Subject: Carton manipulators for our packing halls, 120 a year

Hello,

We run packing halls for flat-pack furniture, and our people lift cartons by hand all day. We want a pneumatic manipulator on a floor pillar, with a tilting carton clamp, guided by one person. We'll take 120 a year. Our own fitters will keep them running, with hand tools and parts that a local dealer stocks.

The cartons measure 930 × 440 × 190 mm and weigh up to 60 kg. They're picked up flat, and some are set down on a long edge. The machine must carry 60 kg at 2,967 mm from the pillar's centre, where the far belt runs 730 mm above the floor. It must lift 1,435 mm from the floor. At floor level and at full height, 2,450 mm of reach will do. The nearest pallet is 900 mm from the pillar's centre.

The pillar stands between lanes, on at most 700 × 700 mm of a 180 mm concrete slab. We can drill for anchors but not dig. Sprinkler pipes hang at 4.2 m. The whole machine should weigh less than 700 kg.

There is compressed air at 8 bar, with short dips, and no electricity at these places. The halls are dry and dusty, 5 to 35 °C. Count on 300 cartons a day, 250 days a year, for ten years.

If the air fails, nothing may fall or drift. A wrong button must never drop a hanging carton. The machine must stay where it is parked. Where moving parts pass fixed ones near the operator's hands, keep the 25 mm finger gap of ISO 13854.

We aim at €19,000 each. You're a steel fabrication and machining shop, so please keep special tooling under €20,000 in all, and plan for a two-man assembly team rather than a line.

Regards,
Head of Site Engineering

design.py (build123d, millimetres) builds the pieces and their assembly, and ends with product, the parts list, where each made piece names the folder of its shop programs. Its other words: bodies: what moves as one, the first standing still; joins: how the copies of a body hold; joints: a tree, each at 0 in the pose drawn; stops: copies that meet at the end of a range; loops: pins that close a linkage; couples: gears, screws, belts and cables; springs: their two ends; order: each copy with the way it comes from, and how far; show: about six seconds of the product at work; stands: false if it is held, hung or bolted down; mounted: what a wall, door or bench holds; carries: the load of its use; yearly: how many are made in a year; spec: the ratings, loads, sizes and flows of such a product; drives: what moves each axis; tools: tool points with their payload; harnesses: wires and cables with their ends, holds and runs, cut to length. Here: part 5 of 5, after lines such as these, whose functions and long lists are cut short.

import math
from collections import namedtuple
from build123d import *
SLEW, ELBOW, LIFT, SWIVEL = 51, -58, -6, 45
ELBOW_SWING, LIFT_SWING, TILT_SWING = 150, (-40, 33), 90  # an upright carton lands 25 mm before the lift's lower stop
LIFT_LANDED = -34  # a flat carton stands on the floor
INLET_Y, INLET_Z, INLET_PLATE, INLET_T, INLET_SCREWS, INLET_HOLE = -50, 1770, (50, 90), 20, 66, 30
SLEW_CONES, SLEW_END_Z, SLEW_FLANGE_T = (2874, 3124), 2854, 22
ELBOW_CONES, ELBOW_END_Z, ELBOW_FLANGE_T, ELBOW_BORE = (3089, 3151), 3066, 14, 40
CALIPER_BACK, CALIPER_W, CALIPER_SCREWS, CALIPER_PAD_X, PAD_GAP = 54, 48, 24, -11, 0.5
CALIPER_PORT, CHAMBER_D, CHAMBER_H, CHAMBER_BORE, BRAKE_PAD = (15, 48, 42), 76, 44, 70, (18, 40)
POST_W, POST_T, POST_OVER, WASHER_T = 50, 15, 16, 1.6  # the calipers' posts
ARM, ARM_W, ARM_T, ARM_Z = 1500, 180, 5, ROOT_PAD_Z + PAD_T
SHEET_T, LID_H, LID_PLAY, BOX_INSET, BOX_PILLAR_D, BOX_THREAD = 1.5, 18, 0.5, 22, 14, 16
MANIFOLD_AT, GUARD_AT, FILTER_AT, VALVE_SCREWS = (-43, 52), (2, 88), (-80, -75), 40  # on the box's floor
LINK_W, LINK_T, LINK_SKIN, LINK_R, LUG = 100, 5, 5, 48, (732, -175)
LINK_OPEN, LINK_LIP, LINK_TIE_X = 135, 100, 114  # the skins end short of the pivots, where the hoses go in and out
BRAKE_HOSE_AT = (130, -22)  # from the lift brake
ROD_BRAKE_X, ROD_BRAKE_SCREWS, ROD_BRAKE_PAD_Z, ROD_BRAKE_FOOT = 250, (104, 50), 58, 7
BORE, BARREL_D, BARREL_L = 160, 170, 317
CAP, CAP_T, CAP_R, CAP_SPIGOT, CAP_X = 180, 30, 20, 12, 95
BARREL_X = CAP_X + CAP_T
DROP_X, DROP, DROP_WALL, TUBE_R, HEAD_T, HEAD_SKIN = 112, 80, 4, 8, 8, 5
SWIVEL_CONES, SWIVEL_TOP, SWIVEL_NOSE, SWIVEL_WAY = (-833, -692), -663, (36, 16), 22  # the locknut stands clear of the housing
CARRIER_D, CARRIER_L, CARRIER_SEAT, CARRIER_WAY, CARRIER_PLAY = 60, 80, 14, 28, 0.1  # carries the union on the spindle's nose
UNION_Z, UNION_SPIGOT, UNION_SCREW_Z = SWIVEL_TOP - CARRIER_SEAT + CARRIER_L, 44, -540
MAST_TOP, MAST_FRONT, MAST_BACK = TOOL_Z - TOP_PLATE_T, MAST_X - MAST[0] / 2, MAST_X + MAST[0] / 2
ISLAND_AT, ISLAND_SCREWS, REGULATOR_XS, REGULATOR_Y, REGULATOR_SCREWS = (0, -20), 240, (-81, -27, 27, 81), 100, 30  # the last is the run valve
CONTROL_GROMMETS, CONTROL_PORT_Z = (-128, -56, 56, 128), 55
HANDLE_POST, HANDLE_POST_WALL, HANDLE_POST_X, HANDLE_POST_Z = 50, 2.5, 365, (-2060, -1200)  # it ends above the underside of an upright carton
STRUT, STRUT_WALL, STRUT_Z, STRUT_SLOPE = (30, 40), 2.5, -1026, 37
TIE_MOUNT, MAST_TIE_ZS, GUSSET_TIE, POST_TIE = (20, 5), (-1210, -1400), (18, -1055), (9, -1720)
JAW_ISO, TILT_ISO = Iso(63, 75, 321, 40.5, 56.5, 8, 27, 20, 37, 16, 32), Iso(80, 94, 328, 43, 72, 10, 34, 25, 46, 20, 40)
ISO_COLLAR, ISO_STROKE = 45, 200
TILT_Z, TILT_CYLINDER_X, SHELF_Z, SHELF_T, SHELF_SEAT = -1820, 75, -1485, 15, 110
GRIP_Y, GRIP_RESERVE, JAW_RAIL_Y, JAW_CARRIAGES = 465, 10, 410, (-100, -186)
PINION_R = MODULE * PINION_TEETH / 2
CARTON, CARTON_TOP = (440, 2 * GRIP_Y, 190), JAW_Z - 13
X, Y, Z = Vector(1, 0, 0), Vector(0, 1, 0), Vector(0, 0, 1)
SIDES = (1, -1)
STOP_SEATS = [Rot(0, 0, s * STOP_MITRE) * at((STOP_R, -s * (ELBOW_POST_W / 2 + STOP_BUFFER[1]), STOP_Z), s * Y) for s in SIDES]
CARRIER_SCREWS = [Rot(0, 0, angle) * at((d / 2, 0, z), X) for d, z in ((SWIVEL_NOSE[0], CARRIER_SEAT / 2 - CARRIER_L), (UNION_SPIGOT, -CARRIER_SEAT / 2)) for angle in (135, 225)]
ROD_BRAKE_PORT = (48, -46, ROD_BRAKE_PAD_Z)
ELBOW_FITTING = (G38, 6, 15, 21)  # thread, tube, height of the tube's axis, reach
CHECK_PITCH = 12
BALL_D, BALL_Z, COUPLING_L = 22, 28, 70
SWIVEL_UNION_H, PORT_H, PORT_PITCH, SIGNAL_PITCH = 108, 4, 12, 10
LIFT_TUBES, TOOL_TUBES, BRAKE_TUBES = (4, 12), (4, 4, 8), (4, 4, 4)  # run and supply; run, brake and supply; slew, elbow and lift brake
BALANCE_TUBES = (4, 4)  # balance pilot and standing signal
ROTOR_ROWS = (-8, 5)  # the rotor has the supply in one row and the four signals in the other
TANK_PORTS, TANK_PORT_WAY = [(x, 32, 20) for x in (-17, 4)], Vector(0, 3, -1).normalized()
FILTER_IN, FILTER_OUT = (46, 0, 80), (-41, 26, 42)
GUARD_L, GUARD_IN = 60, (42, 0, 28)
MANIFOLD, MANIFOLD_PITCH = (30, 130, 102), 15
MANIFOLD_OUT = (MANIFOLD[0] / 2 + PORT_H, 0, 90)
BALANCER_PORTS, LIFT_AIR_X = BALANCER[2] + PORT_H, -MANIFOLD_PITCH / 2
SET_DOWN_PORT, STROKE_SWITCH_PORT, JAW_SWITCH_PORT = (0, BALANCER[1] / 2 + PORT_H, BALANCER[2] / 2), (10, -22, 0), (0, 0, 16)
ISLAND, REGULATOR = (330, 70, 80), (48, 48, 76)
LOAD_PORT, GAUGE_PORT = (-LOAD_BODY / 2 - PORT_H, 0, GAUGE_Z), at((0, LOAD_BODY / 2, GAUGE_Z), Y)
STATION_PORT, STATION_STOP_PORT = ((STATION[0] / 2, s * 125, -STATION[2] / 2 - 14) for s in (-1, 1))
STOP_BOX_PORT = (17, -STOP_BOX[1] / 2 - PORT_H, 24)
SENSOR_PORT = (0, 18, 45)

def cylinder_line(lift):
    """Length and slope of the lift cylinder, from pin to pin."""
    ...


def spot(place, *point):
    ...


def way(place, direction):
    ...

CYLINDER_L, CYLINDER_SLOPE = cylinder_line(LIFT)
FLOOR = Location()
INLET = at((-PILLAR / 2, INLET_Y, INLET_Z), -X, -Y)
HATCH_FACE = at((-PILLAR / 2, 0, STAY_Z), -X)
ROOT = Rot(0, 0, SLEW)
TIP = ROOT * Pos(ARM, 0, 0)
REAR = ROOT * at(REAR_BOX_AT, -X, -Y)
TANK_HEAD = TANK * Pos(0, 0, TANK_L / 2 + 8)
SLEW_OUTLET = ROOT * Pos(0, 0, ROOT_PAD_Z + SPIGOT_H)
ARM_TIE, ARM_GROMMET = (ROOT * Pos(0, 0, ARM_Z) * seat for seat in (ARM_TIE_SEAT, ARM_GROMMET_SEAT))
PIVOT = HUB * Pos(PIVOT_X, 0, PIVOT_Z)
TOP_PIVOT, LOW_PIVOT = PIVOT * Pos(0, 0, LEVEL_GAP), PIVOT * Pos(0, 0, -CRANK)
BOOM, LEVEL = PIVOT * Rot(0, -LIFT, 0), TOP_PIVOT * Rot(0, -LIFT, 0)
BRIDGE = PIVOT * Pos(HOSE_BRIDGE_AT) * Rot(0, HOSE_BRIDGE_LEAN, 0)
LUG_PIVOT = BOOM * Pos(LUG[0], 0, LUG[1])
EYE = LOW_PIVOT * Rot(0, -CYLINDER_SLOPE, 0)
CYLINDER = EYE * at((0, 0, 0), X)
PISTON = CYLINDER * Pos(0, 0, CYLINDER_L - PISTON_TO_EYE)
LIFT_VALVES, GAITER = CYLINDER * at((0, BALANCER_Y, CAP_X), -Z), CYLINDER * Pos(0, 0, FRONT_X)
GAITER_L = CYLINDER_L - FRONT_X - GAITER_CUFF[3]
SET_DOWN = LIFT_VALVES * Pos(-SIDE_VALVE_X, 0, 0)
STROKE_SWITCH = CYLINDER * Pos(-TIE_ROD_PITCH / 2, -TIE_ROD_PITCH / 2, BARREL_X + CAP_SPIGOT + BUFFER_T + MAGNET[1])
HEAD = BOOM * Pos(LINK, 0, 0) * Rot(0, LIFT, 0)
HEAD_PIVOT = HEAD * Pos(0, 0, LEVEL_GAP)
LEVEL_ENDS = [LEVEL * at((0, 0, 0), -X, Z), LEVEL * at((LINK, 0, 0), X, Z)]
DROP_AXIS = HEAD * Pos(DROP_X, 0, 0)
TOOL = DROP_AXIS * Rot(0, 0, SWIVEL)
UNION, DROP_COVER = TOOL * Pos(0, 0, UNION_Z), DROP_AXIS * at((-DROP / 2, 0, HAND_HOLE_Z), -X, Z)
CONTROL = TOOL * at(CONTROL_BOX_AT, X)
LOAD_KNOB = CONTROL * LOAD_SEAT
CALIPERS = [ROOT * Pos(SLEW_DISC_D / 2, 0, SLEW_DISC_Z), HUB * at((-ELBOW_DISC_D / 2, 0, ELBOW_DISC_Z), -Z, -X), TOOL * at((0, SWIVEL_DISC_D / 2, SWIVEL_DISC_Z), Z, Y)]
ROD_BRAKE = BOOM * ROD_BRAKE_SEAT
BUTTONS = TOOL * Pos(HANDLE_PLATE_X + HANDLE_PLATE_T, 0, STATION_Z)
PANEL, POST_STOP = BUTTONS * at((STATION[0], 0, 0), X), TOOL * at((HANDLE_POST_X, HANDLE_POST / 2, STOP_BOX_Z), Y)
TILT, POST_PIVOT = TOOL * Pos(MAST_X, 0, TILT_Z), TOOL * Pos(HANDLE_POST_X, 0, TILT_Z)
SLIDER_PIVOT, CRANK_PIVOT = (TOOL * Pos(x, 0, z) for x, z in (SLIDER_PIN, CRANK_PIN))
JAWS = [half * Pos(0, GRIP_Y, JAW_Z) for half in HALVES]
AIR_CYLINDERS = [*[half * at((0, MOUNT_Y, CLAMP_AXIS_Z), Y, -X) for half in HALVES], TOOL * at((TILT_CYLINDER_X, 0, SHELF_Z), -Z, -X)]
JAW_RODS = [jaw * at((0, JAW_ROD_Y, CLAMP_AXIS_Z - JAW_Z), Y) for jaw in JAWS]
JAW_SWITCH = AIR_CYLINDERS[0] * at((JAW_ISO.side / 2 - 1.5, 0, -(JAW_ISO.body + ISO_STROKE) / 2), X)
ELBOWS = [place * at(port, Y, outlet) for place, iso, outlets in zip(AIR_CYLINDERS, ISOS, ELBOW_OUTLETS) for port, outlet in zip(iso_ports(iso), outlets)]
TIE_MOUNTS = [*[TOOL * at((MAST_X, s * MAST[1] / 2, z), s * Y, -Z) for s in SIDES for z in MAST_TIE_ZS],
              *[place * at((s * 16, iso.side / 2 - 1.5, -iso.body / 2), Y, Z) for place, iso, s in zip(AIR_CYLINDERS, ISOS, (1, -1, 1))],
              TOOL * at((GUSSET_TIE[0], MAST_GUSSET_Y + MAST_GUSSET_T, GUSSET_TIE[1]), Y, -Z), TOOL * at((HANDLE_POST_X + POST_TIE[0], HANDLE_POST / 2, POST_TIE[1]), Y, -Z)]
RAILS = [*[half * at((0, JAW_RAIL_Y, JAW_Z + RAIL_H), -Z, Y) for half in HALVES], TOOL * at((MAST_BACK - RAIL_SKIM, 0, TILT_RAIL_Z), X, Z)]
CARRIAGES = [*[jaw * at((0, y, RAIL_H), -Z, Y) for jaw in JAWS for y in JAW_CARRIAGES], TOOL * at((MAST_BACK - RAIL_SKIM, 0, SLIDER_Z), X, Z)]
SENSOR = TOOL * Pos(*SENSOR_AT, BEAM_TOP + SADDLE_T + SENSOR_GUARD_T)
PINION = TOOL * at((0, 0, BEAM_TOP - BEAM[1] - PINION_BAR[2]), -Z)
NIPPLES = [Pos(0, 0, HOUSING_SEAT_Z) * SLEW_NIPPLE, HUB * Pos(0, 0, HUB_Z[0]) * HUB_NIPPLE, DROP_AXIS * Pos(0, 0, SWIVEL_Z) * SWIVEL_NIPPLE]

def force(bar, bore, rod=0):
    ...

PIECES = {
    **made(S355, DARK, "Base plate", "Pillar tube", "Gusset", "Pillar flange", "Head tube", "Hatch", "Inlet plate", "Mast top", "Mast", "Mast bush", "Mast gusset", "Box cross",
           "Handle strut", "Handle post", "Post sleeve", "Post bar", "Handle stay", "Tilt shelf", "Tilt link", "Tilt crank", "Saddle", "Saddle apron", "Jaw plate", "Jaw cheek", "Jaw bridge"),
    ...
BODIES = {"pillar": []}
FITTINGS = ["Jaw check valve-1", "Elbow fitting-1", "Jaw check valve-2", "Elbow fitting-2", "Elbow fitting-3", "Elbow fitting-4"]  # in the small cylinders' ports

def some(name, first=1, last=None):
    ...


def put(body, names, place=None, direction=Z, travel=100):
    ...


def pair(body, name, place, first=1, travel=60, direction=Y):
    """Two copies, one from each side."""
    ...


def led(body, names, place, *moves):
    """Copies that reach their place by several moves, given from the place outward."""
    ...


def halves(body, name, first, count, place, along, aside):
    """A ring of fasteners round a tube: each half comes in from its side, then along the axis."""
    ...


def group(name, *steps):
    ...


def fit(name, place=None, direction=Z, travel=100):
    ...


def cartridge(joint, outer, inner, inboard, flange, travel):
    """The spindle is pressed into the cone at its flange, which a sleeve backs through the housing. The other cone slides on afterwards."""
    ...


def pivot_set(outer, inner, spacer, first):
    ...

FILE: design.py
def pinned(body, name, first, shims):
    return [put(body, some("Shim", first, first + 1), BOOM, shims, 250), put(body, name, PIVOT, Y, 160), *pair(body, "Pin washer", PIVOT, first), *pair(body, "Pin bolt", PIVOT, first)]


def small_pin_ends(body, place, first):
    return [*pair(body, "Small pin washer", place, first), *pair(body, "Small pin screw", place, first)]


def caliper(body, joint, k, bolts):
    place = CALIPERS[k - 1]
    return [put((body, f"{joint} pad"), [f"Brake caliper-{k}", f"Brake piston-{k}"], place, Y, 220), put(body, some("Washer", 2 * k - 1, 2 * k), place, X, 40), put(body, bolts, place, X, 50)]


def air_cylinder(body, rod, use, copy, k, *moves):
    place = AIR_CYLINDERS[k - 1]
    return [led((body, rod), [f"{use} cylinder-{copy}", f"{use} cylinder rod-{copy}"], place, *moves, 200 * Y), put(body, some(f"{use} cylinder screw", 4 * copy - 3, 4 * copy), place, Z, 40),
            put(body, [*FITTINGS[2 * k - 2:2 * k], f"Tie mount-{k + 4}"], place, Y, 40)]


def rail(body, slide, place, end, strip, name, screws, carriages):
    return [put(body, strip, place, end, 400), put(body, name, place, Z, 200), put(body, some("Rail screw", *screws), place, Z, 32), put(slide, carriages, place, end, 400)]


def jaw_group(body, k):
    place = JAWS[k - 1]
    return group(body, put(body, f"Jaw plate-{k}"), put(body, some("Jaw cheek", 2 * k - 1, 2 * k), place, Y + Z), put(body, f"Jaw bridge-{k}", place), put(body, f"Jaw pad-{k}", place, -Y, 250),
                 *[put(body, some(f"Jaw pad {part}", 10 * k - 9, 10 * k), place, s * Y, 30) for part, s in (("screw", -1), ("nut", 1))],
                 put(body, f"Jaw rack-{k}", place), put(body, some("Rack screw", 2 * k - 1, 2 * k), place, -Z, 30))


SETTERS = [*some("Regulator", 1, 3), "Run valve-1"]
ORDER = [
    group("pillar", put("pillar", "Base plate-1"), put("pillar", "Pillar tube-1", FLOOR),
          *[put("pillar", some("Gusset", 2 * k + 1, 2 * k + 2), Rot(0, 0, 90 * k), X + Z, 200) for k in range(4)], put("pillar", "Pillar flange-1", FLOOR)),
    group("inlet", put("pillar", "Inlet plate-1"), put("pillar", "Straight fitting-1", INLET, -Z, 30)),
    group("slew housing", put("pillar", "Housing flange-1"), put("pillar", "Slew housing-1", FLOOR, Z, 220), *cartridge("Slew", "pillar", "arm", 2, Z, 320),
          put("arm", "Slew shield-1", FLOOR, -Z), put("arm", "Slew locknut-1", FLOOR, -Z), put(("arm", "pillar"), ["Slew union rotor-1", "Slew union stator-1"], FLOOR, -Z),
          put("arm", "Straight fitting-2", FLOOR)),
    group("pillar head", put("pillar", "Pillar flange-2"), put("pillar", "Head tube-1", FLOOR), put("pillar", "Pillar flange-3", FLOOR), put("pillar", "Slew disc-1", FLOOR),
          fit("slew housing", FLOOR, Z, 300), *halves("pillar", "Housing bolt", 1, 12, FLOOR, 65 * Z, 200 * (X + Y)), *halves("pillar", "Flange nut", 13, 12, FLOOR, -25 * Z, 200 * (X + Y))),
    group("hatch", put("pillar", "Hatch-1"), put("pillar", "Stay grommet-1", HATCH_FACE, Z, 20)),
    group("rear box", put("arm", "Rear box-1"), put("arm", ["Filter regulator-1", "Air manifold-1"], REAR, Z, 170), led("arm", "Supply guard-1", REAR, 20 * X, 170 * Z),
          put("arm", some("Valve screw", 1, 6), REAR, -Z, 30), put("arm", "Large grommet-5", REAR, X, 20)),
    *[group(f"arm side {k}", put("arm", f"Arm side-{k}"), put("arm", [f"Root liner-{k}", f"Tip liner-{k}"], ROOT, -s * Y)) for k, s in zip((1, 2), SIDES)],
    group("arm", fit("arm side 1"), put("arm", ["Arm top-1", "Arm bottom-1"], ROOT, -Y, 200), fit("arm side 2", ROOT, -Y),
          put("arm", ["Root pad-1", "Tip pad-1"], ROOT, -Z), put("arm", ["Slew caliper post-1", "Stop block-1"], ROOT, -Z), put("arm", ["Box cheek-1", "Tank cheek-1"], ROOT, -X),
          put("arm", "Box frame-1", ROOT, -X), led("arm", "Arm grommet-1", ROOT, -20 * X, 300 * Z), put("arm", "Small grommet-1", ARM_GROMMET, -Z),
          *[put("arm", f"Stop buffer-{k}", TIP * seat, Z, 40) for k, seat in enumerate(STOP_SEATS, 1)], *pair("arm", "Rim screw", ROOT),
          put("arm", "Reservoir-1", ROOT, -Y), put("arm", some("Reservoir bolt", 1, 2), ROOT, Y, 40), put("arm", "Reservoir valve block-1", ROOT),
          fit("rear box", REAR), put("arm", some("Box screw", 1, 4), REAR, -Z, 30), put("arm", some("Rear lid pillar", 1, 4), REAR, Z, 170)),
    group("elbow hub", put("hanger", "Elbow hub-1"), *cartridge("Elbow", "hanger", "arm", 2, Z, 130),
          put("arm", "Elbow shield-1", FLOOR, -Z), put("arm", "Elbow locknut-1", FLOOR, -Z), put("arm", "Elbow circlip-1", FLOOR, -Z), put("arm", "Elbow disc-1", FLOOR)),
    group("hanger", put("hanger", "Hanger top-1"), put("hanger", some("Hanger cheek", 1, 2), FLOOR, -Z), put("hanger", "Hose bridge-1", PIVOT, -X, 150), put("hanger", "Elbow post-1", FLOOR)),
    group("link", put("link", "Link side-1"), put("link", ["Link top-1", "Link bottom-1"], BOOM, -Y), put("link", "Link side-2", BOOM, -Y), put("link", "Pivot boss-1", BOOM, Y, 120),
          *pair("link", "Doubler", BOOM), *pair("link", "Doubler", BOOM, 3), *pivot_set("link", "hanger", "Pivot spacer-1", 1),
          put(("link", "lift pad"), ["Lift brake-1", "Lift brake piston-1"], ROD_BRAKE), put("link", some("Lift brake screw", 1, 4), ROD_BRAKE, Z, 130), put("link", "Small grommet-2", ROD_BRAKE)),
    group("head", put("drop arm", "Upper drop tube-1"), put("drop arm", "Collar flange-1", FLOOR, -Z), put("drop arm", "Head back-1", FLOOR), *pair("drop arm", "Head side", HEAD),
          put("drop arm", "Head boss-1", HEAD, Y), *pivot_set("drop arm", "link", "Head spacer-1", 5)),
    group("levelling rod", put("levelling rod", "Levelling rod-1"), *pair("levelling rod", "Levelling nut", LEVEL, direction=-X),
          *[put(("levelling rod", body), [f"Levelling rod end-{k}", f"Levelling rod end ball-{k}"], LEVEL_ENDS[k - 1]) for k, body in ((1, "hanger"), (2, "drop arm"))]),
    group("cylinder eye", put("barrel", "Cylinder foot-1"), put("barrel", some("Eye cheek", 1, 2), EYE, -X), put("barrel", "Pivot boss-2", EYE, Y, 120),
          *pivot_set("barrel", "hanger", "Pivot spacer-2", 3)),
    group("piston", put("piston", "Piston-1"), put("piston", "Piston seal-1", PISTON, -Z), put("piston", "Guide band-1", PISTON), put("piston", "Piston rod-1", PISTON),
          {**put("piston", "Piston magnet-1"), "in_place": "wound"}, *pair("piston", "Piston buffer", PISTON, travel=380, direction=-Z)),
    group("front cap", put("barrel", "Front cap-1"), put("barrel", ["Rod bush-1", "Cap seal-2"], CYLINDER, -Z), put("barrel", ["Rod wiper-1", "Silencer-1"], CYLINDER)),
    group("lift valves", put("barrel", "Blocking valve-1"), put("barrel", "Relay valve-1", LIFT_VALVES, X), put("barrel", some("Side valve screw", 1, 2), LIFT_VALVES, X),
          put("barrel", "Set-down valve-1", LIFT_VALVES, -X), put("barrel", some("Side valve screw", 3, 4), LIFT_VALVES, -X)),
    group("lift cylinder", put("barrel", "Rear cap-1"), put("barrel", "Port seal-1", LIFT_VALVES), fit("lift valves", LIFT_VALVES),
          put("barrel", some("Lift valve screw", 1, 2), LIFT_VALVES), fit("cylinder eye", CYLINDER, -Z),
          *halves("barrel", "Foot screw", 1, 4, CYLINDER, -33 * Z, 100 * X), put("barrel", "Cap seal-1", CYLINDER), put("barrel", "Barrel-1", CYLINDER), fit("piston", CYLINDER, Z, 300),
          put("barrel", some("Tie rod", 1, 4), CYLINDER, Z, 330), fit("front cap", CYLINDER, Z, 300), put("barrel", some("Tie rod nut", 1, 4), CYLINDER),
          put("barrel", "Stroke end switch-1", CYLINDER, -Y), put("piston", "Piston rod nut-1", CYLINDER), put("piston", "Rod gaiter-1", CYLINDER, Z, 220),
          put(("piston", "link"), ["Piston rod end-1", "Piston rod end ball-1"], CYLINDER), put("barrel", some("Gaiter screw", 1, 4), CYLINDER, Z, 300)),
    group("swivel", put("drop arm", "Swivel housing-1"), *cartridge("Swivel", "drop arm", "tool", 1, -Z, 200), put("tool", "Swivel locknut-1", FLOOR), put("tool", "Union carrier-1", FLOOR),
          put(("tool", "drop arm"), ["Swivel union rotor-1", "Swivel union stator-1"], FLOOR), *[put("tool", f"Carrier screw-{k}", UNION * place, Z, 20) for k, place in enumerate(CARRIER_SCREWS, 1)]),
    group("drop tube", put("drop arm", "Lower drop tube-1"), put("drop arm", "Collar flange-2", FLOOR), put("drop arm", "Drop flange-1", FLOOR, -Z), put("drop arm", "Union grommet-1", DROP_AXIS, Y, 40),
          fit("swivel", FLOOR, -Z, 230), *halves("drop arm", "Swivel screw", 1, 4, DROP_AXIS, 25 * Z, 100 * (X + Y)), put("drop arm", "Union screw-1", DROP_AXIS, Y, 40)),
    group("control box", put("tool", "Control box-1"), led("tool", "Load regulator-1", CONTROL, 45 * Y, 80 * Z), put("tool", "Panel nut-1", LOAD_KNOB), put("tool", "Load gauge-1", CONTROL),
          put("tool", ["Valve island-1", *SETTERS], CONTROL, Z, 140), put("tool", [*some("Valve screw", 7, 16), *some("Box plug", 1, 4)], CONTROL, -Z, 30),
          put("tool", some("Large grommet", 1, 4), CONTROL, -Y, 20)),
    group("handlebar", put("tool", "Handle plate-1"), put("tool", some("Handle cheek", 1, 2), TOOL, X), put("tool", "Handlebar-1", TOOL, Y, 420), *pair("tool", "Grip", TOOL, travel=140),
          put("tool", ["Button station-1", "Stop button-1", "Start button-1", "Brake selector-1", *some("Push button", 1, 4)], TOOL), put("tool", some("Station screw", 1, 2), TOOL, -X, 30)),
    jaw_group("far jaw", 1),
    jaw_group("near jaw", 2),
    group("cradle", put("clamp", "Saddle-1"), put("clamp", some("Tilt crank", 1, 2), TOOL), *pair("clamp", "Tilt bush", TOOL, travel=30, direction=-Y)),

    group("clamp", put("clamp", "Clamp beam-1"), put("clamp", [*some("Cylinder mount", 1, 2), *some("Beam sleeve", 1, 4)], TOOL), put("clamp", "Pinion bar-1", PINION),
          *[step for k, body in ((1, "far jaw"), (2, "near jaw"))
            for step in (*rail("clamp", body, RAILS[k - 1], X, f"Beam strip-{k}", f"Jaw rail-{k}", (6 * k - 5, 6 * k), some("Jaw carriage", 2 * k - 1, 2 * k)),
                         put("clamp", f"Beam plug-{k}", JAWS[k - 1], Y, 60), *air_cylinder("clamp", body, "Jaw", k, k, -90 * Z),
                         *[put(body, f"{part}-{k}", JAW_RODS[k - 1], Z, 40) for part in ("Jaw nut", "Rod washer")], fit(body, JAWS[k - 1], Y, 850),
                         put(body, some("Jaw screw", 8 * k - 7, 8 * k), TOOL, -Z, 30), *[put(body, f"{part}-{k}", JAW_RODS[k - 1], Z, 60) for part in ("Seat washer", "Spherical washer", "Rod coupler")])],
          put("pinion", "Jaw pinion-1", PINION), put("clamp", ["Pinion screw-1", *some("Rack roller", 1, 2)], PINION), put("clamp", some("Roller nut", 1, 2), TOOL),
          put("clamp", "Jaw end switch-1", JAW_SWITCH)),
    *[group(f"tilt link {k}", put("tilt links", f"Tilt link-{k}"), put("tilt links", [f"Tilt bush-{k + 2}", f"Tilt bush-{k + 4}"], TOOL, s * Y, 30)) for k, s in zip((1, 2), SIDES)],
    group("mast", put("tool", "Mast-1"), put("tool", "Mast bush-1", TOOL, Y, 120), put("tool", "Handle strut-1", TOOL, X), put("tool", "Mast top-1", TOOL),
          *pair("tool", "Mast gusset", TOOL), put("tool", "Caliper post-1", TOOL), put("tool", ["Box cross-1", "Tilt shelf-1"], TOOL, X), put("tool", "Handle post-1", TOOL, X),
          put("tool", some("Post sleeve", 1, 6), TOOL, X), put("tool", "Post bar-1", TOOL, Y), *pair("tool", "Post plug", TOOL, direction=-Z),
          put("tool", ["Stop box-1", "Stop box button-1"], POST_STOP), put("tool", some("Stop box screw", 1, 2), POST_STOP), put("tool", "Mast pad-1", TOOL, -X), put("tool", some("Pad strap", 1, 5), TOOL, -X),
          put("tool", some("Strap screw", 1, 10), TOOL, -X), put("tool", [*some("Tie mount", 1, 2), *some("Tie mount", 8, 9)], TOOL, Y), put("tool", some("Tie mount", 3, 4), TOOL, -Y),
          *rail("tool", "tilt slider", RAILS[2], -X, "Mast strip-1", "Tilt rail-1", (13, 17), "Tilt carriage-1"), *air_cylinder("tool", "tilt slider", "Tilt", 1, 3),
          put("tilt slider", "Slider nut-1", TOOL, -Z), put("tilt slider", "Tilt slider-1", TOOL, -Z, 330), put("tilt slider", some("Slider screw", 1, 4), TOOL, X)),
    fit("pillar"),
    put("pillar", some("Jack screw", 1, 4), FLOOR), put("pillar", some("Anchor rod", 1, 4), FLOOR, Z, 200), put("pillar", some("Anchor washer", 1, 4), FLOOR), put("pillar", some("Anchor nut", 1, 4), FLOOR),
    fit("inlet", INLET), put("pillar", some("Inlet screw", 1, 2), INLET), put(("pillar", "inlet handle"), ["Inlet valve-1", "Inlet valve handle-1"], INLET),
    fit("pillar head", FLOOR), *halves("pillar", "Splice bolt", 1, 12, FLOOR, 55 * Z, 200 * (X + Y)), *halves("pillar", "Flange nut", 1, 12, FLOOR, -25 * Z, 200 * (X + Y)),
    fit("hatch", HATCH_FACE), put("pillar", [*some("Hatch screw", 1, 4), "Union stay-1"], HATCH_FACE), put("pillar", "Stay bolt-1", HATCH_FACE, Z, 140),
    fit("arm", FLOOR, Z, 400), *halves("arm", "Pad bolt", 1, 12, ROOT, -40 * Z, 300 * Y), *caliper("arm", "slew", 1, some("Caliper bolt", 1, 2)),
    fit("elbow hub", FLOOR, -Z), put("arm", some("Pad bolt", 13, 24), FLOOR, -Z, 140),
    fit("hanger", FLOOR, -Z, 160), put("hanger", some("Hub screw", 1, 8), FLOOR, -Z, 480), *caliper("hanger", "elbow", 2, some("Elbow caliper bolt", 1, 2)),
    fit("link", BOOM, X, 200), *pinned("hanger", "Hanger pin-1", 1, X),
    led(None, "@levelling rod", LEVEL, 75 * X, 70 * Z, 200 * Y),
    led("hanger", some("Rear level spacer", 1, 2), PIVOT, -30 * X - 55 * Z, -300 * X), put("hanger", some("Small shim", 1, 2), PIVOT, X),
    put("hanger", "Rear level pin-1", PIVOT, Y, 160), *small_pin_ends("hanger", PIVOT, 1),
    fit("head", BOOM, X, 200), *pinned("link", "Link pin-1", 5, -Z),
    led("drop arm", some("Front level spacer", 1, 2), HEAD, 22 * Z - 15 * X, 100 * Z - 30 * X), put("drop arm", some("Small shim", 3, 4), HEAD, -X),
    put("drop arm", "Front level pin-1", HEAD, Y), *small_pin_ends("drop arm", HEAD, 3),
    fit("lift cylinder", EYE, -Z, 200), *pinned("hanger", "Hanger pin-2", 3, -Z), put("link", some("Lug spacer", 1, 2), BOOM, -Z), *pinned("link", "Link pin-2", 7, -Z),
    fit("drop tube", FLOOR, -Z), *halves("drop arm", "Collar screw", 1, 4, DROP_AXIS, 40 * Z, 150 * X), *halves("drop arm", "Collar nut", 1, 4, DROP_AXIS, -20 * Z, 150 * X),
    fit("mast", FLOOR, -Z, 300), *[led("tool", some("Tool bolt", *span), TOOL, 28 * Z, 200 * aside) for span, aside in (((1, 1), Y), ((2, 5), -X), ((6, 6), -Y))],
    *caliper("tool", "swivel", 3, some("Caliper bolt", 3, 4)),
    fit("control box", CONTROL), put("tool", some("Box screw", 5, 8), CONTROL, -Z, 30), put("tool", some("Control lid pillar", 1, 4), CONTROL, Z, 150),
    fit("handlebar", TOOL, X), put("tool", some("Washer", 7, 8), TOOL, -X, 70), put("tool", some("Handle bolt", 1, 2), TOOL, -X, 70),
    fit("cradle", FLOOR, -Z, 400), put("tool", "Tilt pin-1", TOOL, Y, 140),
    fit("tilt link 1", TOOL, X, 120), fit("tilt link 2", TOOL, X, 120), put("clamp", "Crank spacer-1", TOOL, -Z),
    put("tilt slider", "Slider pin-1", TOOL, Y, 140), *small_pin_ends("tilt slider", TOOL, 5), put("clamp", "Tilt pin-2", TOOL, Y, 140), *small_pin_ends("clamp", TOOL, 7),
    *pair("tool", "Stay spacer", TOOL), *pair("tool", "Stay spacer", TOOL, 3), *pair("tool", "Handle stay", TOOL), *pair("tool", "Handle stay bolt", TOOL), *pair("tool", "Handle stay bolt", TOOL, 3),
    led(None, "@clamp", TOOL, 20 * X, -300 * Z), *[led("clamp", f"Saddle apron-{k}", TOOL, -45 * s * X, -300 * Z) for k, s in zip((1, 2), SIDES)],
    put("clamp", some("Apron bolt", 1, 3), TOOL, -X), put("clamp", some("Apron bolt", 4, 6), TOOL, X),
    put("clamp", some("Saddle bolt", 1, 4), TOOL, -Z, 300), led("clamp", some("Saddle nut", 1, 4), TOOL, 15 * Z, -300 * X),
    put("clamp", "Sensor guard-1", TOOL, -X), put("clamp", ["Carton sensor-1", "Sensor plunger-1"], TOOL, Z, 120),
    *[led("clamp", f"Sensor screw-{k}", TOOL, 20 * Z, 10 * s * Y, 60 * Z, -100 * X) for k, s in zip((1, 2), SIDES)],
    put("arm", "Rear lid-1", REAR), put("arm", some("Lid screw", 1, 4), REAR), put("tool", "Control lid-1", CONTROL), put("tool", some("Lid screw", 5, 8), CONTROL),
    *[put(body, f"Grease nipple-{k}", place, Z, 30) for k, (body, place) in enumerate(zip(("pillar", "hanger", "drop arm"), NIPPLES), 1)],
    put("drop arm", "Drop cover-1", DROP_COVER), put("drop arm", some("Cover screw", 1, 2), DROP_COVER),
    group("carton", put("clamp", "Carton-1"), {**put("clamp", some("Carton band", 1, 2)), "in_place": "tied"}), fit("carton", FLOOR, -Z, 220),
]


def joined(how, firsts, seconds):
    return [[a, b, how] for a in firsts for b in seconds]


JOINS = [
    # MAG fillet welds; those on the mast's bush and on the sleeves are dressed flush
    *joined("weld", ["Pillar tube-1"], ["Base plate-1", "Pillar flange-1"]),
    *joined("weld", some("Gusset", 1, 8), ["Base plate-1", "Pillar tube-1"]),
    *joined("weld", ["Head tube-1"], some("Pillar flange", 2, 3)),
    *joined("weld", ["Slew housing-1"], ["Housing flange-1"]),
    *joined("weld", some("Arm side", 1, 2), ["Arm top-1", "Arm bottom-1", "Root pad-1", "Tip pad-1"]),
    *[join for end in ("Root", "Tip") for k in (1, 2) for join in joined("weld", [f"{end} liner-{k}"], [f"Arm side-{k}", f"{end} pad-1"])],
    *joined("weld", ["Root pad-1"], ["Arm top-1", "Arm bottom-1", "Slew caliper post-1"]),
    # The tip pad's moment reverses as the elbow swings, so its seam is a closed ring: 12 mm fillets on the liners, laid through the eyes,
    # 5 mm fillets on the sides, and both skins welded through
    *joined("weld", ["Arm top-1", "Arm bottom-1", "Stop block-1"], ["Tip pad-1"]),
    *joined("weld", [*some("Root liner", 1, 2), *some("Tip liner", 1, 2)], ["Arm top-1"]),
    *joined("weld", ["Box cheek-1", "Tank cheek-1"], ["Arm top-1", "Box frame-1"]),
    *joined("weld", ["Hanger top-1"], ["Elbow post-1", *some("Hanger cheek", 1, 2)]),
    *joined("weld", ["Hose bridge-1"], some("Hanger cheek", 1, 2)),
    *joined("weld", some("Link side", 1, 2), ["Link top-1", "Link bottom-1", "Pivot boss-1"]),
    *[[f"Doubler-{k + 1}", f"Link side-{k % 2 + 1}", "weld"] for k in range(4)],
    *joined("weld", some("Eye cheek", 1, 2), ["Cylinder foot-1", "Pivot boss-2"]),
    *joined("weld", some("Head side", 1, 2), ["Head back-1", "Head boss-1", "Upper drop tube-1"]),
    *joined("weld", ["Upper drop tube-1"], ["Head back-1", "Collar flange-1"]),
    *joined("weld", ["Lower drop tube-1"], ["Collar flange-2", "Drop flange-1"]),
    *joined("weld", ["Mast-1"], ["Mast top-1", "Mast bush-1", "Handle strut-1", "Tilt shelf-1", *some("Mast gusset", 1, 2)]),
    *joined("weld", ["Mast top-1"], ["Caliper post-1", "Box cross-1", *some("Mast gusset", 1, 2)]),
    *joined("weld", ["Handle post-1"], ["Handle strut-1", "Post bar-1", *some("Post sleeve", 1, 6)]),
    *joined("weld", some("Handle cheek", 1, 2), ["Handle plate-1", "Handlebar-1"]),
    *joined("weld", some("Tilt crank", 1, 2), ["Saddle-1"]),
    *joined("weld", [*some("Cylinder mount", 1, 2), *some("Beam sleeve", 1, 4), "Pinion bar-1"], ["Clamp beam-1"]),
    *[join for k in (1, 2) for join in joined("weld", some("Jaw cheek", 2 * k - 1, 2 * k), [f"Jaw plate-{k}", f"Jaw bridge-{k}"])],
    # Seats of bearings, seals and bushes; seals and wrapped bushes are sold oversize, and drawn as fitted
    *joined("press", [*some("Slew bearing cup", 1, 2), "Slew seal-1"], ["Slew housing-1"]),
    *joined("press", [*some("Elbow bearing cup", 1, 2), "Elbow seal-1"], ["Elbow hub-1"]),
    *joined("press", [*some("Swivel bearing cup", 1, 2), "Swivel seal-1"], ["Swivel housing-1"]),
    *[[f"{joint} bearing cone-{k}", f"{joint} spindle-1", "press"] for joint, k in (("Slew", 2), ("Elbow", 2), ("Swivel", 1))],
    *[[f"Pivot bearing outer ring-{k + 1}", ("Pivot boss-1", "Pivot boss-2", "Head boss-1")[k // 2], "press"] for k in range(6)],
    *[[f"Tilt bush-{k + 1}", f"Tilt {'crank' if k < 2 else 'link'}-{k % 2 + 1}", "press"] for k in range(6)],
    *joined("press", ["Rod bush-1", "Rod wiper-1"], ["Front cap-1"]),
    *joined("press", some("Post plug", 1, 2), ["Handle post-1"]),
    *joined("press", some("Beam plug", 1, 2), ["Clamp beam-1"]),
    *joined("press", some("Grip", 1, 2), ["Handlebar-1"]),
    ["Union stay-1", "Stay grommet-1", "press"],
    ["Union screw-1", "Union grommet-1", "press"],
    # Bonded rubber (screws keep the jaws' pads from peeling), and self-adhesive tie mounts
    *joined("glue", [*some("Piston buffer", 1, 2), "Piston magnet-1"], ["Piston-1"]),
    *[[f"Jaw pad-{k}", f"Jaw plate-{k}", "glue"] for k in (1, 2)],
    *joined("glue", some("Tie mount", 1, 4), ["Mast-1"]),
    *[[f"Tie mount-{k}", copy, "glue"] for k, copy in enumerate([*some("Jaw cylinder", 1, 2), "Tilt cylinder-1", "Mast gusset-1", "Handle post-1"], 5)],
    # The cylinder switches' own clips, and the carton's strapping
    ["Stroke end switch-1", "Tie rod-4", "clamp"],
    ["Jaw end switch-1", "Jaw cylinder-1", "clamp"],
    *joined("tie", some("Carton band", 1, 2), ["Carton-1"]),
]


# Air. There are no electrics: the logic is pneumatic too. Every command is a pressure, so that a lost tube commands nothing.
#   Supply, 8 bar, 100 Nl a cycle: works hose, inlet valve, riser, slew union, filter regulator (8 bar), check valve, reservoir, supply guard, manifold.
#   Supply guard: it senses the reservoir, whose 15 Nl over 6.5 bar bridge a dip in the works air, or set a carton down and let it go.
#     Under 6.5 bar it vents all that follows. With the inlet valve shut, the regulators' bleed soon brings it there; the drain cock empties the reservoir.
#   Swivel union, five passages: supply (8 mm) and standing signal go down; balance pilot, run line and brake line come up (4 mm each).
#   Run line: through both latching stop buttons in series and the run valve, which holds itself open. It opens the blocking valve, frees the lift brake
#     and arms the island's grip, release and tilt slices. A stop or a loss of air drops the run valve, and it stays shut when the air returns.
#     Only the start button sets it, held for 2 s; by then the relay stands at the balance pressure again behind the shut blocking valve.
#   Brake line: from the run line through the selector. It holds the slew, elbow and swivel brakes off. A stop, or a burst hose, vents these lines.
#   Lift cylinder, 309 N a bar at the tool: relay, blocking valve and set-down valve are flanged on its rear cap, so that no tube carries its pressure.
#     The relay senses its own outlet. The blocking valve is tight both ways, nothing is tapped behind it, and it needs both run line and pilot to stay open.
#   Runaway: the flow fuse stops the filling above 0.6 m/s at the tool, the throttle on the rod side brakes the rise, and the relay's exhaust holds sinking to 0.3 m/s.
#   Balance: the pilot is one of three preset pressures. Regulator 1 floats the empty tool (4.4 bar), and regulator 2 sets down (3.5 bar).
#     The load regulator floats the carton: its knob is preset by the gauge and trimmed either way, between stops at empty and at 60 kg (6.3 bar).
#   Load memory: a detented valve, which keeps its place without air, picks the load regulator. The outer buttons set it, once the grip pressure stands and the carton sensor is pressed.
#     It is reset by a release, or by a lost carton: the jaw end switch finds the jaws run fully shut, and the sensor is free as well. The sensor alone changes nothing.
#   Jaws: the island's 5/3 valve, vented in the middle, behind regulator 3 (7 bar). The two outer buttons shut them, and the memory keeps them shut.
#     A check valve in each closing port keeps the grip until its own 4 mm pilot opens it.
#   Release: the two inner buttons, while both are held, pick the set-down pressure. Whatever hangs, even the empty tool, sinks and keeps the cylinder at 4.4 bar or more.
#     The set-down valve, fed only while the blocking valve is open, gives the standing signal under 3.9 bar: something then bears all the carton and 150 N of the tool.
#     The stroke end switch cuts that signal on the last 10 mm of the lift, where the piston's buffer would bear them.
#     Once the signal has stood for 1 s, which outlasts the dip as sinking starts, the timer resets the memory, and the buttons open the jaws and their check valves.
#   Tilt: the island's 5/3 valve, closed in the middle, two 6 mm lines. One inner button with the other hand's outer one tilts that way while they are held.
#   Buttons: eight 4 mm lines in a conduit (supply, four buttons, start, selector, stops), and two on to the stop box.

def port(copy, place, point, out, row=None, pitch=PORT_PITCH):
    return {"on": copy, "by": "fitting", "at": spot(place, *point), "out": way(place, out), **({"row": way(place, row), "pitch": pitch} if row else {})}


def tie(copy, place, point, along):
    return {"tie": copy, "at": spot(place, *point), "along": way(place, along)}


def via(place, *points):
    return [spot(place, *point) for point in points]


def tubes(start, end, *sizes):
    return [{"kind": f"black PU hose {d}x{ {16: 10, 12: 8, 8: 6, 6: 4, 4: 2.5}[d] }", "d": d, "from": start, "to": end} for d in sizes]


def line(name, after, start, end, sizes, length, *points):
    return {"name": name, "after": after, "ends": {"a": start, "b": end}, "runs": [["a", length, *points, "b"]], "cables": tubes("a", "b", *sizes)}


def island_port(x, side=-1, pitch=PORT_PITCH):
    return port("Valve island-1", CONTROL, (x, ISLAND_AT[1] + side * ISLAND[1] / 2, CONTROL_PORT_Z), side * Y, X, pitch)


def elbow_port(k):
    return port(FITTINGS[k - 1], ELBOWS[k - 1], (ELBOW_FITTING[3], 0, ELBOW_FITTING[2]), X)


def check_port(k):
    return port(FITTINGS[k - 1], ELBOWS[k - 1], (ELBOW_FITTING[3], 0, ELBOW_FITTING[2] + CHECK_PITCH / 2), X, Z, CHECK_PITCH)


def mounted(k, bundle):
    return tie(f"Tie mount-{k}", TIE_MOUNTS[k - 1], (0, 0, TIE_MOUNT[1] + bundle / 2), X)


FILTER, GUARD, GALLERY = (REAR * Pos(*place, SHEET_T) for place in (FILTER_AT, GUARD_AT, MANIFOLD_AT))
STRUT_SIDE = TOOL * Pos(MAST_BACK, -STRUT[1] / 2, STRUT_Z) * Rot(0, STRUT_SLOPE, 0)
RIM = 1.5  # a hose's end bears on the rim of an open port

HARNESSES = [
    line("Works hose", "Inlet valve-1", port("Inlet valve-1", INLET, (RIM, -COUPLING_L, INLET_T + BALL_Z), -Y), {"by": "open", "at": [-1400, -420, 9], "out": [0.8, 0.6, 0]}, [16], 2300,
         *via(FLOOR, (-230, -50, 1400), (-480, -50, 930), (-792, -60, 480), (-1050, -180, 130), (-1250, -310, 15))),
    line("Riser", "Flange nut-1", {**port("Straight fitting-1", INLET, (RIM, 0, -24), -Z), "after": "Straight fitting-1"},
         port("Slew union stator-1", FLOOR, (RIM, 0, SLEW_END_Z - 100), -Z), [12], 1065, *via(FLOOR, (0, -40, 1830), (15, -20, 2200))),
    line("Feed", "Pad bolt-1", port("Straight fitting-2", SLEW_OUTLET, (RIM, 0, 24), Z), port("Filter regulator-1", FILTER, FILTER_IN, X), [12], 490,
         *via(ROOT, (-20, 0, 3250), (-100, 0, 3268)), *via(REAR, (120, 35, 0), (95, -30, 65), (30, -72, 82))),
    line("Reservoir inlet", "Pad bolt-1", port("Filter regulator-1", FILTER, FILTER_OUT, Y), port("Reservoir valve block-1", TANK_HEAD, TANK_PORTS[0], TANK_PORT_WAY), [12], 535,
         *via(REAR, (-125, 60, 44), (-70, 128, 44), (80, 128, 44), (170, 154, 43))),
    line("Reservoir outlet", "Pad bolt-1", port("Supply guard-1", GUARD, GUARD_IN, X), port("Reservoir valve block-1", TANK_HEAD, TANK_PORTS[1], TANK_PORT_WAY), [12], 240,
         *via(REAR, (105, 115, 29), (170, 153, 28))),
    line("Stroke end", "Stroke end switch-1", port("Set-down valve-1", SET_DOWN, SET_DOWN_PORT, Y, X, SIGNAL_PITCH),
         port("Stroke end switch-1", STROKE_SWITCH, STROKE_SWITCH_PORT, -Y, X, SIGNAL_PITCH), [4, 4], 125),
    {"name": "Arm trunk", "after": "Collar nut-3",
     "ends": {"manifold": port("Air manifold-1", GALLERY, MANIFOLD_OUT, X, Y, MANIFOLD_PITCH),
              "slew brake": port("Brake caliper-1", CALIPERS[0], CALIPER_PORT, Y),
              "elbow brake": port("Brake caliper-2", CALIPERS[1], CALIPER_PORT, Y),
              "cylinder": port("Blocking valve-1", LIFT_VALVES, (0, 0, BALANCER_PORTS), Z, X, MANIFOLD_PITCH),
              "lift brake": port("Lift brake-1", ROD_BRAKE, ROD_BRAKE_PORT, X),
              "union": port("Swivel union stator-1", DROP_AXIS, (0, 0, UNION_Z + SWIVEL_UNION_H), Z, Y)},
     "holds": {"arm": tie("Arm bottom-1", ARM_TIE, (0, 0, ARM_T + 12), X), "hanger": tie("Hose bridge-1", BRIDGE, (12, 0, 0), -Z),
               "link": {**tie("Link bottom-1", BOOM, (LINK_TIE_X, 0, LINK_SKIN - LINK_R + 8), X), "after": "Distance ring-2"},
               "post": tie("Slew caliper post-1", CALIPERS[0], (CALIPER_BACK + POST_T + 2.5, 0, 88), -Z)},
     "runs": [{"via": ["manifold", 660, *via(REAR, (80, 70, 70), (105, 80, 0)), *via(ROOT, (-100, 16, 3295), (20, 6, 3260)), "arm", 1630,
                       *via(ROOT, (760, 0, 3300), (1300, 0, 3350), (1440, 0, 3320), (ARM, 0, 3200), (ARM, 0, 3080)), "hanger"], "cover": "sleeve"},
              {"via": ["hanger", 580, *via(PIVOT, (-150, 14, 20), (-180, 14, -90), (-140, 8, -205), (-50, 0, -255)), "cylinder"], "cover": "sleeve"},
              {"via": ["hanger", 380, *via(PIVOT, (-105, -14, 40), (-80, -14, -35), (0, -8, -55)), "link", 1880, *via(BOOM, (700, 0, -30)),
                       *via(HEAD, (-70, 0, 40), (10, 0, 72), (85, 0, 40), (DROP_X, 0, -60)), "union"], "cover": "sleeve"},
              ["arm", 348, *via(ARM_GROMMET, (-35, 14, 36), (0, 0, 0)), *via(ROOT, (350, 0, 3164), (278, 0, 3150)), "post", 185, *via(ROOT, (242, 38, 3075), (216, 88, 3068)), "slew brake"],
              ["hanger", 340, *via(PIVOT, (-135, 25, 75), (-210, 55, 120), (-220, 95, 210)), "elbow brake"],
              ["link", 430, *via(ROD_BRAKE, (90, -18, -70), (*BRAKE_HOSE_AT, 0), (110, -40, 55)), "lift brake"]],
     "cables": [*tubes("manifold", "cylinder", *LIFT_TUBES), *tubes("manifold", "union", *TOOL_TUBES), *tubes("union", "cylinder", *BALANCE_TUBES),
                *[tube for joint, d in zip(("slew", "elbow", "lift"), BRAKE_TUBES) for tube in tubes("manifold", f"{joint} brake", d)]]},
    {"name": "Tool lead", "after": "Union carrier-1",
     "ends": {**{end: port("Swivel union rotor-1", UNION, (x, 0, -CARRIER_SEAT - PORT_H), -Z, Y, SIGNAL_PITCH) for end, x in zip(("supply", "signals"), ROTOR_ROWS)},
              "island": {**island_port(CONTROL_GROMMETS[2]), "after": "Control lid pillar-1"}},
     "holds": {"bore": {"at": spot(TOOL, 0, 0, -760), "along": way(TOOL, -Z)}},
     "runs": [["supply", 150, "bore"], ["signals", 150, "bore"],
              {"via": ["bore", 580, *via(TOOL, (0, 0, -950), (22, 5, -1005), (75, 18, -1045), (125, 42, -1040), (155, 56, -970)), "island"], "cover": "sleeve"}],
     "cables": [*tubes("signals", "island", 4, 4), *tubes("supply", "island", 8), *tubes("signals", "island", 4, 4)]},
    *[line(copy.replace("-", " "), "Valve screw-7", island_port(x, 1), port(copy, CONTROL, (x, REGULATOR_Y - REGULATOR[1] / 2, CONTROL_PORT_Z), -Y, X), [4] * count, 62)
      for copy, x, count in zip(SETTERS, REGULATOR_XS, (2, 2, 2, 3))],
    line("Load regulator", "Valve screw-7", island_port(0), port("Load regulator-1", LOAD_KNOB, LOAD_PORT, -X, -Z), [4, 4], 95),
    {"name": "Buttons", "after": "Handle bolt-1",
     "ends": {"island": island_port(CONTROL_GROMMETS[1], pitch=SIGNAL_PITCH), "station": port("Button station-1", BUTTONS, STATION_PORT, -Z, X, SIGNAL_PITCH)},
     "holds": {"strut": tie("Handle strut-1", STRUT_SIDE, (340, -11, 0), X), "post": tie("Handle post-1", TOOL, (HANDLE_POST_X, -HANDLE_POST / 2 - 11, -1590), -Z)},
     "runs": [{"via": ["island", 410, *via(TOOL, (155, -56, -980), (175, -48, -1130)), "strut", 392, *via(TOOL, (350, -38, -1360)), "post", 650,
                       *via(TOOL, (358, -36, -1720), (402, -80, -1785), (442, -135, -1710)), "station"], "cover": "conduit 16"}],
     "cables": tubes("island", "station", *[4] * 8)},
    {"name": "Stop loop", "after": "Handle bolt-1",
     "ends": {"station": port("Button station-1", BUTTONS, STATION_STOP_PORT, -Z, X, SIGNAL_PITCH), "box": port("Stop box-1", POST_STOP, STOP_BOX_PORT, -Y, Z, SIGNAL_PITCH)},
     "holds": {"post": mounted(9, 10)},
     "runs": [{"via": ["station", 340, *via(TOOL, (425, 100, -1560)), "post", 215, *via(TOOL, (HANDLE_POST_X + 22, 42, TILT_Z)), "box"], "cover": "sleeve"}],
     "cables": tubes("station", "box", 4, 4)},
    {"name": "Far side", "after": "Sensor screw-1",
     "ends": {"island": island_port(CONTROL_GROMMETS[3], pitch=SIGNAL_PITCH), "brake": port("Brake caliper-3", CALIPERS[2], CALIPER_PORT, Y),
              "switch": port("Jaw end switch-1", JAW_SWITCH, JAW_SWITCH_PORT, Z, Y, SIGNAL_PITCH),
              "close": check_port(1), "open": elbow_port(2), "level": elbow_port(5), "upright": elbow_port(6)},
     "holds": {"fork": mounted(8, 18), "upper": mounted(1, 14), "lower": mounted(2, 14), "jaw": mounted(5, 10), "tilt": mounted(7, 6),
               "post": tie("Caliper post-1", CALIPERS[2], (CALIPER_BACK + POST_T + 2.5, 0, -55), Z)},
     "runs": [{"via": ["island", 315, *via(TOOL, (155, 128, -965), (125, 120, -1000), (50, 75, -1005)), "fork", 180, "upper", 192, "lower"], "cover": "ties"},
              ["lower", 523, *via(TOOL, (-45, 73, -1490), (-45, 88, -1600), (-25, 150, -1740)), "jaw", 130, "close"],
              ["lower", 480, *via(TOOL, (-75, 90, -1600), (-85, 125, -1750)), "open"],
              ["lower", 515, *via(TOOL, (-80, 110, -1600), (-110, 180, -1780)), "switch"],
              ["fork", 278, *via(TOOL, (45, 56, -1190)), "tilt", 124, "level"],
              ["fork", 125, "upright"],
              ["fork", 330, *via(TOOL, (10, 95, -1105), (0, 148, -1040), (0, 154, -950)), "post", 240, *via(TOOL, (-15, 158, -825), (-85, 130, -792)), "brake"]],
     "cables": [*tubes("island", "close", 6, 4), *[tube for end in ("open", "level", "upright") for tube in tubes("island", end, 6)], *tubes("island", "brake", 4), *tubes("island", "switch", 4, 4)]},
    {"name": "Near side", "after": "Sensor screw-1",
     "ends": {"island": island_port(CONTROL_GROMMETS[0]), "close": check_port(3), "open": elbow_port(4), "sensor": port("Carton sensor-1", SENSOR, SENSOR_PORT, Y, X, 10)},
     "holds": {"upper": mounted(3, 14), "lower": mounted(4, 14), "jaw": mounted(6, 10)},
     "runs": [{"via": ["island", 450, *via(TOOL, (155, -128, -980), (50, -95, -1100)), "upper", 192, "lower"], "cover": "ties"},
              ["lower", 523, *via(TOOL, (-45, -73, -1490), (-45, -88, -1600), (-25, -150, -1740)), "jaw", 130, "close"],
              ["lower", 480, *via(TOOL, (-65, -95, -1600), (-80, -128, -1750)), "open"],
              ["lower", 490, *via(TOOL, (-90, -75, -1600), (-110, -95, -1790)), "sensor"]],
     "cables": [*tubes("island", "close", 6, 4), *tubes("island", "open", 6), *tubes("island", "sensor", 4, 4)]},
]


# Joints and drives

def hinge(name, on, moves, place, axis, **more):
    return {"name": name, "type": "hinge", "on": on, "moves": moves, "at": spot(place), "axis": way(place, axis), **more}


def slide(name, on, moves, place, axis, low, high):
    return {**hinge(name, on, moves, place, axis, range=[low, high]), "type": "slide"}


def loop(first, second, place):
    return {"between": [first, second], "at": spot(place), "axis": way(place, Y)}


def drive(joint, by, speed, bore, rod=0, lever=1, **more):
    """Rated at a working pressure of 7 bar, peak at the supply's 8 bar."""
    return {"joint": joint, "by": by, "rated": round(lever * force(7, bore, rod)), "peak": round(lever * force(8, bore, rod)), "speed": speed, **more}


# With a friction of 0.35 the brakes hold 445 N m at the slew (150 N at the tool), 375 N m at the elbow, 165 N m at the swivel and 280 N of lift.
ELBOW_RANGE, LIFT_RANGE = [-ELBOW_SWING - ELBOW, ELBOW_SWING - ELBOW], [end - LIFT for end in LIFT_SWING]
JAW_OPEN = ISO_STROKE - GRIP_RESERVE
BRAKED = ("slew", "elbow", "swivel")

product = {
    "name": "Pillar-mounted pneumatic manipulator with carton clamp",
    "yearly": 120,
    "pieces": PIECES,
    "bodies": BODIES,  # the buttons and the sensor's plunger stay with their cases
    "joins": JOINS,
    "joints": [
        hinge("slew", "pillar", "arm", ROOT * Pos(0, 0, SLEW_CONES[1]), Z),  # endless; swung by hand and parked by its brake
        hinge("elbow", "arm", "hanger", TIP * Pos(0, 0, ELBOW_CONES[1]), Z, range=ELBOW_RANGE),  # swung by hand and parked by its brake
        hinge("lift", "hanger", "link", PIVOT, -Y, range=LIFT_RANGE, holds_by=["Piston seal-1", "Barrel-1"]),  # held by the air that these shut in, not by their friction
        hinge("head", "link", "drop arm", HEAD, Y),
        hinge("swivel", "drop arm", "tool", TOOL * Pos(0, 0, SWIVEL_CONES[0]), Z),  # endless; swung by hand and parked by its brake
        hinge("tilt", "tool", "clamp", TILT, Y, range=[0, TILT_SWING]),
        slide("far jaw", "clamp", "far jaw", CARRIAGES[0], X, 0, JAW_OPEN),
        slide("near jaw", "clamp", "near jaw", CARRIAGES[2], X, 0, JAW_OPEN),
        hinge("jaw pinion", "clamp", "pinion", PINION, -Z),
        hinge("levelling rod", "hanger", "levelling rod", TOP_PIVOT, -Y),
        hinge("cylinder eye", "hanger", "barrel", LOW_PIVOT, -Y),
        slide("lift stroke", "barrel", "piston", PISTON, Z, *[round(cylinder_line(end)[0] - CYLINDER_L, 1) for end in LIFT_SWING]),
        slide("tilt stroke", "tool", "tilt slider", SLIDER_PIVOT, -Z, 0, ISO_STROKE),
        hinge("tilt links", "tilt slider", "tilt links", SLIDER_PIVOT, Y),
        *[slide(f"{joint} brake", body, f"{joint} pad", place, -Z, 0, PAD_GAP) for joint, body, place in zip(BRAKED, ("arm", "hanger", "tool"), CALIPERS)],
        slide("lift brake", "link", "lift pad", ROD_BRAKE * Pos(0, 0, ROD_BRAKE_PAD_Z), Y, 0, PAD_GAP),
        hinge("shut-off", "pillar", "inlet handle", INLET, Z, range=[0, 90]),
    ],
    "loops": [loop("levelling rod", "drop arm", HEAD_PIVOT), loop("piston", "link", LUG_PIVOT), loop("tilt links", "clamp", CRANK_PIVOT)],
    "couples": [
        {"follows": "jaw pinion", "drive": "far jaw", "ratio": round(math.degrees(1 / PINION_R), 5), "between": ["Jaw pinion-1", "Jaw rack-1"]},
        {"follows": "near jaw", "drive": "jaw pinion", "ratio": round(math.radians(PINION_R), 6), "between": ["Jaw rack-2", "Jaw pinion-1"]},
    ],
    "stops": [
        *[{"joint": "elbow", "at": end, "between": ["Elbow post-1", f"Stop buffer-{k}"]} for k, end in zip((1, 2), ELBOW_RANGE)],
        *[{"joint": "lift", "at": end, "between": [f"Piston buffer-{k}", cap]} for k, cap, end in zip((1, 2), ("Rear cap-1", "Front cap-1"), LIFT_RANGE)],
    ],
    # The gaiter only stretches between its ends; it takes no load off the drive
    "springs": [{"copy": "Rod gaiter-1", "from": ["barrel", spot(GAITER)], "to": ["piston", spot(GAITER, 0, 0, GAITER_L)]}],
    "drives": [
        # 2,800 N m on the link, 0.5 m/s at the tool. The blocking valve holds the load, and the rod brake only parks the balanced arm
        drive("lift stroke", ["Rear cap-1", "Piston-1"], 77, BORE, brake=True),
        # The cylinder pushes the slider; its force is given at the hinge, on the links' shortest lever
        drive("tilt", ["Tilt cylinder-1", "Tilt cylinder rod-1"], 45, TILT_ISO.bore, lever=0.098),
        # Two pads with a friction of 0.5 hold 3.3 times the payload
        *[drive(jaw, [f"Jaw cylinder-{k}", f"Jaw cylinder rod-{k}"], 150, JAW_ISO.bore, JAW_ISO.rod) for k, jaw in ((1, "far jaw"), (2, "near jaw"))],
    ],
    "tools": [{"on": "Clamp beam-1", "at": spot(TOOL, 0, 0, CARTON_TOP - CARTON[2] / 2), "payload_kg": 60}],
    "carries": [{"on": some("Jaw plate", 1, 2), "newtons": 590}],
    "harnesses": HARNESSES,
    "order": ORDER,
    "show": [
        {"move": {"lift": 30}, "seconds": 1.2},
        {"move": {"slew": -45, "elbow": 20, "swivel": -70, "tilt": TILT_SWING}, "seconds": 1.8},
        {"move": {"slew": -70, "elbow": 60, "swivel": -20, "tilt": 0}, "seconds": 1.4},
        {"move": {"lift": LIFT_LANDED - LIFT}, "seconds": 1.4},
        {"move": {"far jaw": JAW_OPEN}, "seconds": 0.8},
    ],
    "stands": False,
    "mounted": ["Base plate-1", *some("Anchor rod", 1, 4)],
    "spec": {
        "grams": 520000,
        "flows": [{"of": "air", "bar": 7, "in": spot(LIFT_VALVES, LIFT_AIR_X, 0, BALANCER_PORTS - 2), "out": spot(CYLINDER, 0, 0, BARREL_X + CAP_SPIGOT + 10), "bore": 8}],
    },
}
